**Background**

Data rooms join switch ports to patch panels and servers with short copper cords. Where ports stand side by side, thick cords block the cable managers and hide the port labels. Installers need a slim Category 6 unshielded patch cord with an eight-contact modular plug (RJ45) at each end. They must be able to change it by hand on live equipment.

**Goals**

- Reach 1.8 m between ports, with a cable at most 4.5 mm thick and a cord under 50 g.
- Carry Category 6 signals to 250 MHz, and Power over Ethernet at 0.3 A per conductor.
- Wire each pin to the same pin, in T568B order, visible in the finished plug.
- Release under 2 to 20 N of thumb force, without tools.
- Hold a 50 N pull for one minute and last 750 matings.
- Draw back through crossing cords without hooking one under the latch.
- Turn aside behind the port on a 20 mm radius without kinking.
- Carry an identification that can be read while plugged in.

**Constraints**

- Volume: 1,000,000 cords a year.
- Jack interface, IEC 60603-7: body 11.68 ±0.1 by 6.60 ±0.1 mm; eight contacts at 1.02 mm pitch, edges 5.89 to 6.15 mm from the latch side; latch shoulders 5.89 ±0.1 mm behind the front, 6.10 mm wide and 2.67 to 2.87 mm high, pressed below 1.5 mm to release; nose at most 2.34 mm ahead of the front.
- Plug and strain relief together at most 36 mm long, and nowhere wider than the plug body.
- Indoor use, -10 to 75 °C. Plastics around live contacts are rated V-0.
- The maker moulds plastics and stamps metal. Its moulds do not fill a long wall under 1 mm, and its stamping dies have no coining station.

The designer's answer:

**Four pairs into one row**

The cable thickness settles the wire first. Four pairs laid round a centre take 2.41 times the width of one pair. With 24 AWG wires, about 1.0 mm over the insulation, a pair is 2.0 mm wide, the bundle 4.8 mm and the jacketed cable about 5.7 mm. That misses 4.5 mm. With 28 AWG at 0.6 mm, the bundle is 2.9 mm, and a 0.45 mm jacket makes 3.8 mm. I buy that cable, with stranded conductors because the cord is handled. I make the cord 2.1 m long, which leaves 0.3 m for dressing over the 1.8 m reach.

The jack wants eight contacts in one row, and the pair on pins 3 and 6 straddles the pair on 4 and 5. If all the wires lie level, wires 3 and 4 are 1.02 mm apart. Staggering alternate pins on two levels would separate them, but it would also split every pair. I use three levels, 0.35 mm apart: 4 and 5 low, 1, 2, 7 and 8 in the middle, 3 and 6 high. Every pair stays level within itself, and wires 3 and 4 are now √(1.02² + 0.70²) = 1.24 mm apart. The price is three heights of contact.

A load bar holds the wires at these levels in 0.7 mm passages, each with a 1.3 mm funnel for threading. Behind it a divider gives each pair its own channel as it leaves the jacket, with green above, blue below, and orange and brown at the sides. A post on the divider enters the cable's end between the pairs. Two cut corners on the load bar match filled corners in the housing, so the wired insert cannot go in upside down.

The contacts are 0.4 mm phosphor bronze, stamped and then plated with gold over nickel for the 750 matings. Two tines pierce the insulation and stand among the strands, so no wire is stripped or soldered. Each head stops on the floor of its groove, which puts the contact edge 6.02 mm from the latch side. Barbs bite 0.1 mm into each end of the slit and hold the blade there. The tall blades have a 0.6 mm hole, which lessens the area facing their neighbours. The tines have bevels coined on both faces, so that they part the strands and do not cut them. Our die has no station for that. Its tines would come out square and 0.4 mm wide, about as wide as the whole conductor, with nothing to part the strands. So I buy the blades to drawing from a stamper who coins them. The joint has still to be proved, above all for cut strands.

**A latch with hardly any thin wall**

The housing is clear V-0 polycarbonate, so the wire colours can be read through it. The latch is moulded on. Its shoulders must drop from 2.77 mm to below 1.5 mm, only 5.89 mm behind the front. A leaf rooted at the body's front edge would be too short to bend that far often. I root it on a nose 2.2 mm ahead, inside the 2.34 mm allowed, over a round relief. The flexible part then runs for about 4 mm, a third of it gained by the nose.

That leaf is drawn 0.7 to 0.8 mm thick, and we cannot fill a long wall that thin. A cross rib, which thickens it to about 1.1 mm, parts it into two lands under 2 mm long.

A plain lever pointing backwards would hook crossing cords. A soft hood from the boot could cover it, but it would have to reach more than 8 mm forward to the crest, and the thumb would have to bend it too. I turn the lever down into a tail instead, which ends 0.4 mm above the housing, so a 3.8 mm cord lying across it rides over. A thin tail could flex when pressed, but at this length it would not fill. Mine is 1.1 mm thick and forked. Its prongs dip through a notch in the roof, 0.2 mm clear of the cable and 0.25 mm clear of the collar.

**Gripping a soft cable**

A 50 N pull must not reach the contacts. One way is a bar pushed through the housing floor onto the jacket, but that presses from one side only and takes a stroke of its own. I choose a polycarbonate collar with two jaws, which the housing closes as it is pushed on. As moulded, the teeth are 1.8 mm apart. The cable spreads the jaws while the collar is threaded on, and the cavity walls then force them back.

Squeezed to 1.8 mm, a jacket of 11.9 mm circumference wants to stand about 4.9 mm tall. The cavity is 4.25 mm high there, so the jacket is held on all four sides. A cone, 5.2 mm at its mouth, leads it in.

Two tabs on the collar catch behind a strap across the housing's floor. They overlap it by 0.48 mm over 2 × 2.4 mm, so 50 N bears at 50 / 2.3 = 22 MPa. The jaws' tips also keep the divider and load bar forward.

The boot is clear thermoplastic polyurethane. It snaps over two hooks on the collar and has crossed slots, so that it bends both ways.

**Moulds and bench**

A million cords need two million of each moulding, so every plastic piece we make is injection moulded.

- **Housing:** 0.5° of draft, walls of about 1.1 mm, one slide for the cavity and two under the latch. The draft is spread about the nominal width, so the body runs from 11.62 to 11.74 mm.
- **Load bar and divider:** drawn along the wires, so that passages and channels come straight off the steel.
- **Collar:** a slide for the cable hole, and a pocket in each jaw to even out the wall.
- **Boot:** two halves that form the slots from the sides, and a core slide for the socket and bore.

The cable, the blades and a wrap-around label, 24 mm wide, are bought.

At the bench, the cable is cut and its jacket stripped, and a boot and a collar are threaded on. The divider's post goes into the cable and the pairs into their channels. The wires go through the load bar, which slides up to the divider, and they are trimmed at its face. The housing, with its blades standing part-way in their slits, is pushed on until the tabs catch. I estimate 65 N for this, so it wants a hand press. The boot snaps on, and a press drives the eight blades home. After the second end come the wire map, the transmission test and the label, about 50 mm behind one boot.

**Against the brief**

- **Reach and cable:** met, 2.1 m and 3.8 mm.
- **Mass:** about 41 g by estimate, of which the plugs are 4 g; to be confirmed by weighing.
- **Plug size:** met. Nose to boot end is 2.2 + 30.1 = 32.3 mm of the 36 mm allowed, and the boot is 9.8 mm wide.
- **Jack interface:** met as drawn on contacts (6.02 mm in 5.89 to 6.15), shoulders (2.77 mm in 2.67 to 2.87) and nose. The body's draft leaves the mould only 11.78 − 11.74 = 0.04 mm, to be proved on first shots or won back with less draft. Pressed, the shoulders should pass about 0.3 mm under the 1.5 mm limit as drawn; to be tested on the longer leaf.
- **Wire order, identification and V-0:** met for the first two. V-0 depends on thickness, so the clear grade's certificate must cover the 0.46 mm ribs between the housing's grooves and the load bar's 0.32 mm webs. The boot is not V-0, but it holds no live contact.
- **Category 6:** to be tested.
- **0.3 A:** not yet shown at 75 °C. The conductor carries 0.3 / 0.081 = 3.7 A/mm², and the tall blade beside its hole 0.3 / (0.7 × 0.4) = 1.1 A/mm². Eight wires at 0.21 Ω/m give off 8 × 0.3² × 0.21 = 0.15 W/m, little for one cord, but a bundle's heat has to be worked out. The pierced joint is to be tested.
- **Release force:** missed. I estimate 1.5 N on the crest, against 2 N. Force grows with the cube of the leaf's thickness and strain with the thickness itself, so 2 N needs a leaf 10% thicker. That would take an estimated strain of 2.2% to the 2.4% I allow for repeated snaps. The pull below asks for more, over 1.02 mm, and so for a strain above 2.2 × 1.02 / 0.7 = 3.2%. So the leaf must become both thicker and longer, but it can grow only towards the shoulders, which then drop less. Whether strain and drop can both be kept has still to be worked out, together with the nose.
- **50 N pull:** missed at the latch by the sum, and to be tested at the cable grip; these are two weak spots. The jack pushes on the shoulders about 2.1 mm above the nose's thinnest section, which is 6.1 × 0.85 mm. That gives 50 × 2.1 / 0.73 = 144 MPa, over a yield stress of about 60 MPa, so the latch holds only if the jack keeps it from lifting. The leaf is over yield as well: where it is 0.7 mm thick, its middle lies about 1.1 mm below the push, which gives 50 × 1.1 / 0.50 = 110 MPa. So is the nose's foot, 1.65 mm deep where it meets the body, at 50 × 3.7 / 2.77 = 67 MPa. None of the three may depend on the jack: the nose has to grow to more than 0.85 × √(144 / 60) = 1.32 mm, its foot has to deepen, and the leaf needs more than 1.02 mm, where 50 × 1.26 / 1.06 is still 60 MPa. That takes room from the relief and stiffens the latch. These are least sizes: direct thrust adds 8 MPa in that leaf, and polycarbonate yields sooner at 75 °C, so the final ones have to be worked out hot. The cable grip is estimated at 56 to 82 N, and it depends on the jacket's stiffness and friction.
- **750 matings:** to be tested, on the plating, and on the new leaf once its strain is back within 2.4%.
- **-10 to 75 °C:** to be tested, above all the grip after ageing at 75 °C.
- **Crossing cords:** met for a cord lying across the tail. One running lengthwise could enter the fork, which is 4.2 mm wide; to be tested.
- **20 mm turn:** to be tested. The cable itself takes a 15 mm radius. The boot's slots close after about 11° sideways and 29° up or down, so sideways is the weaker direction.
- **Hand change:** met. The latch is pressed and the plug drawn back by its body, and no neighbour has to move. Live blades lie 0.58 mm deep in 0.56 mm grooves, out of a finger's reach; sparking on their plating is to be tested.

**A latch still too weak**

The model below still has the light leaf and the 0.85 mm nose with its 1.65 mm foot. Both stop the housing's mould and hold up the cord's release.

design.py (build123d, millimetres) builds the pieces and their assembly, and ends with product, the parts list, where each made piece names the folder of its shop programs. Its other words: bodies: what moves as one, the first standing still; joins: how the copies of a body hold; cables: drawn only; order: each copy with the way it comes from, and how far; show: about six seconds of the product at work; stands: false if it is held, hung or bolted down; mounted: what a wall, door or bench holds; in_place: wound, tied or threaded where it sits; limbs: a latch, tab or flap that bends as part of its piece; yearly: how many are made in a year; spec: the ratings, loads, sizes and flows of such a product; tools: tool points with their payload.

FILE: design.py
from math import radians, tan

from build123d import *

# The pieces of a plug share one frame: y runs back from the body's front along the cable's axis, and the latch is on top.

# RJ45 plug face, IEC 60603-7
PLUG_W, PLUG_H, REAR_H, PLUG_L = 11.68, 6.6, 7.92, 21.5
PITCH, GROOVE_W, CONTACT_H = 1.02, 0.56, 6.02
LATCH_W, LEVER_W, SHOULDER_Y, SHOULDER_H = 6.1, 3.25, 5.89, 2.77
TOP = PLUG_H / 2
BOTTOM = TOP - REAR_H
PIN_X = [(pin - 3.5) * PITCH for pin in range(8)]

# Housing
DRAFT, WALL, EDGE_R, PLAY, GAP = 0.5, 1.1, 0.4, 0.05, 0.15
SLOPE = tan(radians(DRAFT))
STEP_Y = 13.5  # the body deepens behind the jack's mouth
MOUTH_W, MOUTH_LEAD, BAR_FLOOR, RAMP_Y = 9.4, 0.4, -1.25, (4.4, 5.8)  # cavity
WINDOW_W, WINDOW_Y, STRAP_Z = 8.0, (15.0, 18.0), BOTTOM + 1.05  # catch for the collar
GROOVE_L, GROOVE_FLOOR, SLIT_W, SLIT_Y = 3.6, -2.35, 0.4, (1.4, 2.8)  # seats of the blades
NOTCH_W, NOTCH_Y = 6.7, 15.0  # room for the latch's tail
THROAT_D, THROAT_L = (3.8, 5.2), 1.2  # lead-in for the squeezed jacket

# Latch, an arch from the nose back down to the housing; heights are over the housing's top
NOSE_L = 2.2
NOSE_T, NOSE_Z = 0.85, (-2.4, 1.35)
ROOT_Z, ROOT_R, RUNOUT_Y = -0.75, (0.75, 0.5), (0.2, 1.4)  # round relief, which lets the nose bend with the leaf
ROOT_T, LEAF_T, LEAF_R, LEAF_END, SHOULDER_T = 0.8, 0.7, 0.8, 3.3, 1.2
RIB_Y, RIB_W, RIB_T = 0.85, 1.3, 1.3  # a cross rib parts the thin leaf into two lands short enough to fill
KNEE_Y, CREST, CREST_T, TAIL, TAIL_T = 0.5, (15, 6.2), 1.5, (21.5, 0.4), 1.1  # heights
PAD_Y, FORK_Y, FORK_X = (12.5, 14.5), 15.6, (2.1, 3.15)  # too thick to bend, the tail is forked and dips beside the cable
PIVOT, LATCH_SWING = (0, 1.0), 15

# Wires, T568B on three levels, and the blades that pierce them
WIRE_D, CORE_R, PAIR_GAP = 0.6, 0.8, 0.35
COLOURS = ["white", "#e8701a", "white", "#2458b8", "white", "#1f8a4c", "white", "#5a3520"]
LOW, MID, HIGH = -0.15, 0.2, 0.55
PIN_Z = [MID, MID, HIGH, LOW, LOW, HIGH, MID, MID]
BLADE_T, HEAD_Y, BARB, BITE, FIRST_BITE = SLIT_W, (0.45, GROOVE_L - GAP), 0.15, 0.1, 0.05
TINE_L, TINE_OVER, TINE_COIN = 0.8, 0.32, 0.12
BLADE_HOLE, BLADE_HOLE_AT = 0.6, (sum(SLIT_Y) / 2, -0.7)

# Load bar and divider
INSERT_W, INSERT_TOP = 8.9, 1.95
BAR_Y, COMB_Y, BAR_HOLE, BAR_SLOT, TOOTH_DROP = (WALL + PLAY, 4.4), 3.0, 0.7, 0.52, 0.5
FUNNEL_D, FUNNEL_L, KEY = 1.3, 0.6, 0.7
DIVIDER_Y, CHANNEL_W, WEB_T, POST_D, POST_L = (6.2, 8.4), 1.6, 1.2, 1.15, 2.2
EAR_X, EAR_W, CHANNEL_X = 3.3, 1.5, 1.4

# Collar
FLANGE_T, FLANGE_HOLE, FLANGE_BOTTOM = 1.2, 4.2, -4.2
JAW_X, JAW_TOP, TOOTH_H, TOOTH_L, TOOTH_Y = 1.15, 2.0, 0.25, 1.0, (11.5, 12.6, 13.7)
TIP_X, WAIST_X, WAIST_Y = (2.6, 3.4), 3.4, 16.0
POCKET_W, POCKET_Y = 0.8, (11.3, 14.9)
TAB_X, TAB_H = (0.8, 3.2), 0.45
HOOK_X, HOOK_L, HOOK_BARB, HOOK_NECK = 3.3, 1.9, 0.6, 0.9

# Boot; its slots are placed from its front face
BOOT_Y = PLUG_L + FLANGE_T
BOOT_L, BOOT_BLOCK, BOOT_W, BOOT_END, BORE = 7.4, 2.2, 9.8, 5.8, 4.0
SLOT_W, SLOT_WEB, SIDE_SLOT, TOP_SLOTS = 0.8, 1.4, 4.55, (3.05, 6.1)

# Cable, 2.1 m, as it lies coiled, and its label
CABLE_D, JACKET_Y, CABLE_STEPS = 3.8, 9.6, 100
COIL_R, COIL_PITCH, COIL_TURNS, COIL_TILT, LEAVE_ANGLE = 89, 3.9, 3, 1.4, 30
LEFT_X, RIGHT_X, FRONT_Y = -94, 86.5, -149.5
LABEL_X, LABEL_L, LABEL_T = 87.5, 24, 0.1
PLUGS = [Pos(x, FRONT_Y, -BOTTOM) for x in (LEFT_X, RIGHT_X)]


def roof(y):
    """Half the cavity's height at y."""
    return TOP - WALL - (PLUG_L - y) * SLOPE


def side(y):
    """Half the cavity's width at y."""
    return MOUTH_W / 2 - (PLUG_L - y) * SLOPE


def about(size):
    return -size / 2, size / 2


def slab(x, y, z, mode=Mode.ADD):
    """A block between two values on each axis."""
    with Locations((sum(x) / 2, sum(y) / 2, sum(z) / 2)):
        Box(x[1] - x[0], y[1] - y[0], z[1] - z[0], mode=mode)


def rounded(corners):
    """A flat outline through corners (u, v, radius)."""
    with BuildSketch(mode=Mode.PRIVATE) as outline:
        Polygon([corner[:2] for corner in corners], align=None)
        for u, v, radius in corners:
            if radius:
                fillet(outline.vertices().sort_by_distance((u, v, 0))[0], radius)
    return outline.sketch


def mirrored(half):
    """The same, from the corners on one side of its middle line."""
    return rounded([*half, *[(-u, v, radius) for u, v, radius in half[::-1]]])


def housing_cavity(back):
    """The room for load bar, divider and collar, with the notch for the latch's tail, drawn out to y = back."""
    well = WINDOW_Y[0]
    with BuildPart(mode=Mode.PRIVATE) as cavity:
        with BuildSketch(Plane.YZ):
            Polygon((WALL, roof(WALL)), (WALL, BAR_FLOOR + RAMP_Y[0] * SLOPE), (RAMP_Y[0], BAR_FLOOR), (RAMP_Y[1], -roof(RAMP_Y[1])),
                    (well, -roof(well)), (well, STRAP_Z + (PLUG_L - well) * SLOPE), (back, STRAP_Z + (PLUG_L - back) * SLOPE), (back, roof(back)), align=None)
        extrude(amount=PLUG_W, both=True)
        with BuildSketch():
            lead = PLUG_L - MOUTH_LEAD
            add(mirrored([(side(0), 0, 0), (side(lead), lead, 0), (side(PLUG_L) + MOUTH_LEAD, PLUG_L, 0), (side(back) + MOUTH_LEAD, back, 0)]))
        extrude(amount=REAR_H, both=True, mode=Mode.INTERSECT)
        # two filled corners let the load bar in one way up only
        for hand in (1, -1):
            with BuildSketch(Plane.XZ.offset(-RAMP_Y[0])), Locations((hand * side(RAMP_Y[0]), BAR_FLOOR)):
                RegularPolygon(KEY, 4)
            extrude(amount=RAMP_Y[0], dir=(-hand * SLOPE, -1, SLOPE), mode=Mode.SUBTRACT)
        with BuildSketch():
            add(mirrored([(NOTCH_W / 2, NOTCH_Y, EDGE_R), (NOTCH_W / 2 + (back - NOTCH_Y) * SLOPE, back, 0)]))
        extrude(amount=TOP)
        # a cone leads the jacket, which the jaws have pressed tall, in between roof and floor
        with Locations((0, NOTCH_Y - THROAT_L / 2)):
            Cone(THROAT_D[0] / 2, THROAT_D[1] / 2, THROAT_L, rotation=(-90, 0, 0))
    return cavity.part


def under_leaf(y, thickness, radius):
    """A corner that lies by thickness under the leaf's back."""
    rise = (SHOULDER_H - NOSE_Z[1]) / (SHOULDER_Y - KNEE_Y)
    return y, NOSE_Z[1] + max(y - KNEE_Y, 0) * rise - thickness, radius


def latch_gap():
    """Corners of the gap under the latch: from the housing's top round the relief, and back along leaf, lever and tail."""
    wall, fall = NOSE_T - NOSE_L, (Vector(TAIL) - Vector(CREST)).normalized()
    return [(RUNOUT_Y[1], 0, 0), (RUNOUT_Y[0], ROOT_Z, 0.8), (wall, ROOT_Z, ROOT_R[0]), under_leaf(wall, ROOT_T, ROOT_R[1]),
            under_leaf(RIB_Y - RIB_W / 2, LEAF_T, LEAF_R), under_leaf(RIB_Y, RIB_T, 0.45), under_leaf(RIB_Y + RIB_W / 2, LEAF_T, LEAF_R),
            under_leaf(LEAF_END - RIB_W / 2, LEAF_T, LEAF_R), under_leaf(LEAF_END, SHOULDER_T, 0.5), under_leaf(SHOULDER_Y, SHOULDER_T, 0),
            (CREST[0], CREST[1] - CREST_T, 2), (TAIL[0] + TAIL_T / fall.Y, TAIL[1], 0.3)]


def latch():
    """Nose, springy leaf, two shoulders, lever, thumb pad, and a tail that leads other cords over the crest."""
    with BuildPart(mode=Mode.PRIVATE) as arm:
        with BuildSketch(Plane.YZ.shift_origin((0, 0, TOP))):
            add(rounded([(WALL / 2, NOSE_Z[0], 0), (WALL / 2, ROOT_Z, 0), *latch_gap()[2:], (*TAIL, 0.2), (*CREST, 3.5), (SHOULDER_Y, SHOULDER_H, 0),
                         (KNEE_Y, NOSE_Z[1], 4), (-NOSE_L, NOSE_Z[1], EDGE_R), (-NOSE_L, NOSE_Z[0], 0.3)]))
        extrude(amount=PLUG_W, both=True)
        with BuildSketch():
            add(mirrored([(LATCH_W / 2 - EDGE_R, -NOSE_L - 0.1, 0), (LATCH_W / 2, EDGE_R - NOSE_L, 0), (LATCH_W / 2, SHOULDER_Y, 0), (LEVER_W / 2, SHOULDER_Y, 0.3),
                          (LEVER_W / 2, PAD_Y[0], 1), (FORK_X[1], PAD_Y[1], 1), (FORK_X[1], TAIL[0], 0), (FORK_X[0], TAIL[0], 0), (FORK_X[0], FORK_Y, 1.5)]))
        extrude(amount=TOP + CREST[1], mode=Mode.INTERSECT)
    return arm.part


def make_housing():
    with BuildPart() as housing:
        # the draft lies evenly about the standard's width
        slab(about(PLUG_W + PLUG_H * SLOPE), (0, PLUG_L), (BOTTOM, TOP))
        draft(housing.faces().sort_by(Axis.Z)[1:-1], Plane.XY.offset(TOP), -DRAFT)
        with BuildSketch(Plane.YZ):
            Polygon((-1, -TOP), (-1, BOTTOM - 1), (STEP_Y + EDGE_R, BOTTOM - 1), (STEP_Y, -TOP), align=None)
        extrude(amount=PLUG_W, both=True, mode=Mode.SUBTRACT)
        front = housing.faces().sort_by(Axis.Y)[0].edges().sort_by(Axis.Z)[:-1]
        fillet(housing.edges().filter_by(Axis.Y) + front, EDGE_R)
        add(latch())
        # the relief runs out across the body's front edge
        with BuildSketch(Plane.YZ.shift_origin((0, 0, TOP))):
            add(rounded([*latch_gap()[:2], (-ROOT_R[1], ROOT_Z, 0), (-ROOT_R[1], 0, 0)]))
        extrude(amount=PLUG_W, both=True, mode=Mode.SUBTRACT)
        # the nose carries the whole pull on the cord, and is blended into the body
        root = [edge for edge in housing.edges().filter_by(Plane.YZ) if abs(edge.center().Y) < PLAY]
        fillet([edge for edge in root if abs(edge.center().X) < LATCH_W / 2 + PLAY], 0.3)
        add(housing_cavity(PLUG_L + 1), mode=Mode.SUBTRACT)
        slab(about(WINDOW_W), WINDOW_Y, (BOTTOM, -TOP), Mode.SUBTRACT)
        # a groove for each of the jack's springs, and a slit for each blade, whose barbs bite into its ends
        with Locations([(x, 0) for x in PIN_X]):
            slab(about(GROOVE_W), (-1, GROOVE_L), (-TOP, GROOVE_FLOOR), Mode.SUBTRACT)
            slab(about(SLIT_W), SLIT_Y, (GROOVE_FLOOR, 0), Mode.SUBTRACT)
    return housing.part


def blade_outline(level):
    """Corners of a blade: a head that seats in its groove, two barbs that hold it there, two that hold it raised until then, and two tines that pierce the wire at that level."""
    edge, tip, middle = TOP - CONTACT_H, level + TINE_OVER, sum(SLIT_Y) / 2
    shank = (SLIT_Y[1] - SLIT_Y[0]) / 2 + BITE - BARB
    flank = [(shank, GROOVE_FLOOR), (shank, GROOVE_FLOOR + 0.4), (shank + BARB, GROOVE_FLOOR + 0.45), (shank, BAR_FLOOR),
             (shank, tip - TINE_L), (shank + BARB - BITE + FIRST_BITE, tip - TINE_L + 0.1), (shank - 0.2, tip)]
    return [(HEAD_Y[0], GROOVE_FLOOR, 0), (HEAD_Y[0], edge, 0.3), (HEAD_Y[1], edge, 0.3), (HEAD_Y[1], GROOVE_FLOOR, 0),
            *[(middle + u, v, 0) for u, v in flank], (middle, tip - TINE_L, 0.15), *[(middle - u, v, 0) for u, v in flank[::-1]]]


def contact(level):
    with BuildPart() as blade:
        with BuildSketch():
            add(rounded(blade_outline(level)))
            if level == HIGH:  # the hole lessens the tall blade's coupling to its neighbours
                with Locations(BLADE_HOLE_AT):
                    Circle(BLADE_HOLE / 2, mode=Mode.SUBTRACT)
        extrude(amount=BLADE_T)
        # bevels coined on both faces, so that the tines part the strands and do not cut them
        with BuildSketch(Plane.YZ.shift_origin((0, level + TINE_OVER, BLADE_T / 2))):
            Polygon((0, BLADE_T / 2 - TINE_COIN), (0, BLADE_T / 2), (-TINE_L, BLADE_T / 2), align=None)
            mirror(about=Plane.XZ)
        extrude(amount=GROOVE_L, mode=Mode.SUBTRACT)
    return blade.part


def make_short_contact():
    return contact(LOW)


def make_middle_contact():
    return contact(MID)


def make_tall_contact():
    return contact(HIGH)


def make_load_bar():
    with BuildPart() as bar:
        slab(about(INSERT_W), BAR_Y, (BAR_FLOOR + PLAY, INSERT_TOP))
        fillet(bar.edges().filter_by(Axis.Y).group_by(Axis.Z)[-1], 0.3)
        # two cut corners key it to the housing
        chamfer(bar.edges().filter_by(Axis.Y).group_by(Axis.Z)[0], KEY)
        # a passage with a funnel for each wire, and a slot that leads its blade to it
        with BuildSketch(Plane.XZ), Locations(*zip(PIN_X, PIN_Z)):
            Circle(BAR_HOLE / 2)
        extrude(amount=-BAR_Y[1], mode=Mode.SUBTRACT)
        with Locations([(x, BAR_Y[1] - FUNNEL_L / 2, z) for x, z in zip(PIN_X, PIN_Z)]):
            Cone(BAR_HOLE / 2, FUNNEL_D / 2, FUNNEL_L, rotation=(-90, 0, 0), mode=Mode.SUBTRACT)
        for x, z in zip(PIN_X, PIN_Z):
            slab((x - BAR_SLOT / 2, x + BAR_SLOT / 2), (0, COMB_Y), (BOTTOM, z), Mode.SUBTRACT)
        # the teeth between the slots end just under the wires
        slab(about(INSERT_W), (0, COMB_Y), (BOTTOM, LOW - TOOTH_DROP), Mode.SUBTRACT)
        for x in ((-INSERT_W, PIN_X[2]), (PIN_X[5], INSERT_W)):
            slab(x, (0, COMB_Y), (BOTTOM, MID - TOOTH_DROP), Mode.SUBTRACT)
    return bar.part


def make_divider():
    with BuildPart() as divider:
        # four channels, one for each pair; those at the sides are deep enough to lead theirs past the jaws' tips
        with BuildSketch(Plane.XZ.offset(-DIVIDER_Y[1])):
            RectangleRounded(INSERT_W, 2 * INSERT_TOP, 0.3)
            with GridLocations(0, 2 * INSERT_TOP, 1, 2):
                SlotOverall(2 * INSERT_TOP - WEB_T, CHANNEL_W, rotation=90, mode=Mode.SUBTRACT)
            with GridLocations(INSERT_W, 0, 2, 1):
                SlotOverall(INSERT_W - 2 * CHANNEL_X, 2 * (INSERT_TOP - WALL), mode=Mode.SUBTRACT)
        extrude(amount=DIVIDER_Y[1] - DIVIDER_Y[0])
        # two ears bear on the load bar, and leave the wires room to fan out
        with GridLocations(2 * EAR_X, 0, 2, 1):
            slab(about(EAR_W), (BAR_Y[1], DIVIDER_Y[0]), (INSERT_TOP - WALL, INSERT_TOP))
        # the post enters the cable between the pairs
        with Locations((0, DIVIDER_Y[1] + POST_L / 2)):
            Cone(POST_D / 2, POST_D / 2 - POST_L * SLOPE, POST_L, rotation=(-90, 0, 0))
        chamfer(divider.faces().sort_by(Axis.Y)[-1].edges(), 0.15)
    return divider.part


def make_collar():
    tip, tab, catch = DIVIDER_Y[1] + GAP, WINDOW_Y[0] + 0.3, WINDOW_Y[1] - PLAY
    neck, end = BOOT_Y + HOOK_NECK + GAP, BOOT_Y + HOOK_L
    with BuildPart() as collar:
        # flange, which seats on the housing's rear
        with BuildSketch(Plane.XY.offset(-JAW_TOP)), Locations((0, PLUG_L + FLANGE_T / 2)):
            Rectangle(MOUTH_W, FLANGE_T)
        extrude(amount=TOP + JAW_TOP, taper=DRAFT)
        slab(about(MOUTH_W), (PLUG_L, BOOT_Y), (FLANGE_BOTTOM, -JAW_TOP))
        corners = collar.edges().filter_by(Axis.Y).group_by(Axis.Z)
        fillet(corners[0] + corners[-1], 0.8)
        with BuildSketch(Plane.XZ.offset(-BOOT_Y)):
            Circle(FLANGE_HOLE / 2)
        extrude(amount=FLANGE_T, mode=Mode.SUBTRACT)
        # jaw, which the cable spreads at its waist so that its blunt teeth slide on the jacket until the cavity's side wall presses them in; and its hook for the boot
        with BuildSketch(Plane.XY.offset(-JAW_TOP)):
            teeth = [p for y in TOOTH_Y[::-1] for p in ((JAW_X, y + TOOTH_L), (JAW_X - TOOTH_H, y + TOOTH_L / 2), (JAW_X - TOOTH_H, y + TOOTH_H), (JAW_X, y))]
            Polygon((TIP_X[0], tip), (TIP_X[1], tip), (side(TOOTH_Y[0]), TOOTH_Y[0]), (side(WAIST_Y), WAIST_Y), (WAIST_X + WALL, catch), (WAIST_X + WALL, BOOT_Y - GAP),
                    (HOOK_X, BOOT_Y - GAP), (HOOK_X, neck), (HOOK_X + HOOK_BARB, neck), (HOOK_X + HOOK_BARB, neck + 0.1), (HOOK_X - 0.1, end), (HOOK_X - WALL, end),
                    (HOOK_X - WALL, PLUG_L + GAP), (WAIST_X, PLUG_L + GAP), (WAIST_X, WAIST_Y), (HOOK_X - WALL, WAIST_Y), *teeth, align=None)
        extrude(amount=2 * JAW_TOP, taper=DRAFT)
        # a pocket cores the jaw out to an even wall
        with BuildSketch(Plane.XY.offset(JAW_TOP)), Locations(((JAW_X + side(TOOTH_Y[1])) / 2, sum(POCKET_Y) / 2)):
            SlotOverall(POCKET_Y[1] - POCKET_Y[0], POCKET_W, rotation=90)
        extrude(amount=WALL - 2 * JAW_TOP, taper=DRAFT, mode=Mode.SUBTRACT)
        # tab, which lets the collar in one way up only, and catches behind the housing's strap
        with BuildSketch(Plane.YZ.offset(TAB_X[0])):
            Polygon((tab, -JAW_TOP), (tab, STRAP_Z + 2 * PLAY), (catch - 0.5, STRAP_Z - TAB_H), (catch, STRAP_Z - TAB_H), (catch, -JAW_TOP), align=None)
        extrude(amount=TAB_X[1] - TAB_X[0])
        # a ledge ties it to jaw and waist, and leaves the room above to the latch's tail
        slab((HOOK_X - WALL, WAIST_X + GAP), (tab, catch), (-JAW_TOP, WALL - JAW_TOP))
        mirror(about=Plane.YZ)
    return collar.part


def boot_core(front):
    """The socket for the collar's hooks and the bore for the cable, drawn out by front."""
    with BuildPart(mode=Mode.PRIVATE) as core:
        slab(about(2 * (HOOK_X + PLAY)), (BOOT_Y - front, BOOT_Y + HOOK_L + PLAY), about(2 * (JAW_TOP + PLAY)))
        with Locations((0, BOOT_Y + BOOT_L / 2)):
            Cone(BORE / 2 + BOOT_L * SLOPE, BORE / 2, BOOT_L, rotation=(-90, 0, 0))
    return core.part


def make_boot():
    with BuildPart() as boot:
        for y, w, h in ((0, BOOT_W, PLUG_H), (BOOT_BLOCK, BOOT_W, PLUG_H), (BOOT_L, BOOT_END, BOOT_END)):
            with BuildSketch(Plane.XZ.offset(-BOOT_Y - y)):
                lean = h / 2 - w * SLOPE
                add(rounded([(0, h / 2, 0), (-w / 2, lean, 1), (-w / 2, -lean, 1), (0, -h / 2, 0), (w / 2, -lean, 1), (w / 2, lean, 1)]))
        loft(ruled=True)
        add(boot_core(1), mode=Mode.SUBTRACT)
        # pockets for the hooks' barbs
        slab(about(2 * BOOT_W), (BOOT_Y + HOOK_NECK, BOOT_Y + HOOK_L + PLAY), about(2 * (JAW_TOP + PLAY)), Mode.SUBTRACT)
        # crossed slots let it bend both ways
        with BuildSketch():
            with Locations((0, BOOT_Y + SIDE_SLOT)), GridLocations(BOOT_W + SLOT_WEB, 0, 2, 1):
                SlotOverall(BOOT_W, SLOT_W)
        extrude(amount=PLUG_H, both=True, mode=Mode.SUBTRACT)
        with BuildSketch(Plane.YZ):
            with Locations([(BOOT_Y + y, 0) for y in TOP_SLOTS]), GridLocations(0, PLUG_H + SLOT_WEB, 1, 2):
                SlotOverall(PLUG_H, SLOT_W, rotation=90)
        extrude(amount=BOOT_W, both=True, mode=Mode.SUBTRACT)
    return boot.part


def make_label():
    with BuildPart() as label:
        with BuildSketch(Plane.XZ):
            Circle(CABLE_D / 2 + LABEL_T)
            Circle(CABLE_D / 2, mode=Mode.SUBTRACT)
        extrude(amount=LABEL_L)
    return label.part

def cable_path():
    """From the left plug clockwise into a flat coil, which rests on its inner turn where this leaves for the right plug; and the label's place."""
    ends = [(COIL_R - k * COIL_PITCH / 2) * (1 if k % 2 else -1) for k in range(2 * COIL_TURNS + 2)]
    coil = [Vector(x, 0, CABLE_D / 2 + (x + COIL_R) * tan(radians(COIL_TILT))) for x in ends[:-1]]
    inner = Vector((ends[-1] - ends[-2]) / 2, 0)
    leave = coil[-1] + inner + inner.rotate(Axis.Z, LEAVE_ANGLE)
    label = Vector(LABEL_X, leave.Y - (LABEL_X - leave.X) / tan(radians(LEAVE_ANGLE / 2)), leave.Z)
    past_label = label - Vector(0, LABEL_L)
    left, right = (plug.position + Vector(0, BOOT_Y + BOOT_L + CABLE_D) for plug in PLUGS)
    with BuildLine() as path:
        run = Line(PLUGS[0].position + Vector(0, JACKET_Y), left)
        for point in ((left + coil[0]) / 2, *coil, leave, label):
            run = TangentArc(run @ 1, point, tangent=run % 1)
        run = Line(label, past_label)
        for point in ((past_label + right) / 2, right):
            run = TangentArc(run @ 1, point, tangent=run % 1)
        Line(right, PLUGS[1].position + Vector(0, JACKET_Y))
    wire = path.wire()
    return [(wire @ (k / CABLE_STEPS), wire % (k / CABLE_STEPS)) for k in range(CABLE_STEPS + 1)], label

CABLE_RUN, LABEL_AT = cable_path()


def stripped_end(pin):
    """A conductor's way from the load bar's face, over its blade and through its pair's channel, into the jacket."""
    x, z = PIN_X[pin], PIN_Z[pin]
    hand = 1 if x > 0 else -1
    if z != MID:  # green above the divider's web, blue below
        u, v = PAIR_GAP * hand, CORE_R if z == HIGH else -CORE_R
        channel = [(u, y, v / CORE_R * (WEB_T / 2 + WIRE_D)) for y in DIVIDER_Y]
    else:  # orange and brown at its sides
        u, v = CORE_R * hand, PAIR_GAP if pin % 2 else -PAIR_GAP
        channel = [(hand * (CHANNEL_X + WIRE_D), DIVIDER_Y[1], v)]
    return [Vector(p) for p in ((x, BAR_Y[0], z), (x, BAR_Y[1], z), *channel, (u, JACKET_Y, v))]


def conductor(pin):
    """From a pin of the left plug, inside the jacket, to the same pin of the right plug."""
    end, core = stripped_end(pin), []
    for k, (point, way) in enumerate(CABLE_RUN[1:-1], 1):
        across = way.cross(Vector(0, 0, 1)) * end[-1].X * (1 - 2 * k / CABLE_STEPS)
        core.append((point + across + Vector(0, 0, end[-1].Z), way))
    return [*[(PLUGS[0].position + p, (0, 1, 0)) for p in end], *core, *[(PLUGS[1].position + p, (0, -1, 0)) for p in end[::-1]]]


def blades(level):
    return [plug * Pos(x - BLADE_T / 2, 0) * Plane.YZ.location for plug in PLUGS for x, z in zip(PIN_X, PIN_Z) if z == level]


if __name__ == "__main__":
    housing, load_bar, divider, collar, boot = make_housing(), make_load_bar(), make_divider(), make_collar(), make_boot()
    short, middle, tall = make_short_contact(), make_middle_contact(), make_tall_contact()
    assembly = Compound(children=[
        *[plug * housing for plug in PLUGS],  # Housing
        *[plug * load_bar for plug in PLUGS],  # Load bar
        *[plug * divider for plug in PLUGS],  # Divider
        *[plug * collar for plug in PLUGS],  # Collar
        *[plug * boot for plug in PLUGS],  # Boot
        *[place * short for place in blades(LOW)],  # Short contact
        *[place * middle for place in blades(MID)],  # Middle contact
        *[place * tall for place in blades(HIGH)],  # Tall contact
        Location(LABEL_AT) * make_label(),  # Label-1
    ])

ENDS = (1, 2)
KINDS = {"Short contact": PIN_Z.count(LOW), "Middle contact": PIN_Z.count(MID), "Tall contact": PIN_Z.count(HIGH)}
CONTACTS = {n: [f"{kind}-{count * (n - 1) + k + 1}" for kind, count in KINDS.items() for k in range(count)] for n in ENDS}
LATCHES = ("left latch", "right latch")
CLEAR = {"material": "PC V0", "finish": "clear"}
GOLD = {"material": "phosphor bronze", "finish": "gold"}
# bought Cat 6 U/UTP cable: the jacket, and its eight stranded 28 AWG conductors
RUNS = [(CABLE_D, "#e98a3c", CABLE_RUN), *[(WIRE_D, colour, conductor(pin)) for pin, colour in enumerate(COLOURS)]]

product = {
    "name": "Cat 6 U/UTP patch cord, 28 AWG, with two RJ45 plugs",
    "yearly": 1000000,
    "pieces": {
        "Housing": {"folder": "housing", **CLEAR},
        "Load bar": {"folder": "load_bar", **CLEAR},
        "Divider": {"folder": "divider", **CLEAR},
        "Collar": {"folder": "collar", **CLEAR},
        "Boot": {"folder": "boot", "material": "TPU", "finish": "clear"},
        # our dies cannot coin the tines, so the blades are bought to drawing
        "Short contact": {"bought": "RJ45 contact blade with coined tines, 2.89 tall, to drawing", **GOLD, "grams": 0.014},
        "Middle contact": {"bought": "RJ45 contact blade with coined tines, 3.24 tall, to drawing", **GOLD, "grams": 0.016},
        "Tall contact": {"bought": "RJ45 contact blade with coined tines, 3.59 tall, to drawing", **GOLD, "grams": 0.016},
        "Label": {"bought": "self-adhesive wrap-around cable label, 24 wide", "material": "PET", "finish": "white plastic", "grams": 0.04},
    },
    "bodies": {"cord": ["Housing-1"]},
    "joins": [*[[f"{piece}-{n}", f"Collar-{n}", "snap"] for piece in ("Housing", "Boot") for n in ENDS],
              *[[blade, f"Housing-{n}", "press"] for n in ENDS for blade in CONTACTS[n]]],
    "limbs": [{"name": name, "of": f"Housing-{n}", "box": [[-LATCH_W, PIVOT[0], TOP + 0.1], [LATCH_W, PLUG_L, TOP + CREST[1]]],
               "at": plug.position + Vector(0, PIVOT[0], TOP + PIVOT[1]), "axis": [-1, 0, 0], "range": [0, LATCH_SWING]}
              for n, name, plug in zip(ENDS, LATCHES, PLUGS)],
    "cables": [{"d": d, "finish": f"{colour} plastic", "through": [["cord", point, way] for point, way in run]} for d, colour, run in RUNS],
    # boot and collar wait on the cable while divider and load bar are wired; the blades stand raised in their slits until the press drives them home
    "order": [{"put": [f"Housing-{n}" for n in ENDS]},
              *[step for n in ENDS for step in (
                  {"group": f"wired end {n}", "steps": [{"put": [f"Divider-{n}"]}, {"put": [f"Load bar-{n}"], "from": [0, -1, 0], "travel": 10}]},
                  {"put": [f"@wired end {n}"], "from": [0, 1, 0], "travel": 25})],
              *[{"put": [f"{piece}-{n}" for n in ENDS], "from": [0, 1, 0], "travel": 25} for piece in ("Collar", "Boot")],
              *[{"put": CONTACTS[n], "from": [0, 0, -1], "travel": 6} for n in ENDS],
              {"put": ["Label-1"], "in_place": "wound"}],
    "show": [{"move": {name: angle}, "seconds": 1.5} for name in LATCHES for angle in (LATCH_SWING, 0)],
    "stands": False,
    "mounted": [f"Housing-{n}" for n in ENDS],
    "spec": {"mates": [[f"Housing-{n}", "RJ45 plug"] for n in ENDS],
             "swap": {"pull": [0, 1, 0], "grip": "Housing-1", "release": LATCHES[0], "tools": False},
             "amps": {f"{kind}-1": 0.3 for kind in KINDS},  # Power over Ethernet, IEEE 802.3at
             "loads": [{"on": "Collar-1", "newtons": 50, "way": [0, 1, 0], "at": PLUGS[0].position + Vector(0, TOOTH_Y[1])}],
             "celsius": [-10, 75]},
}
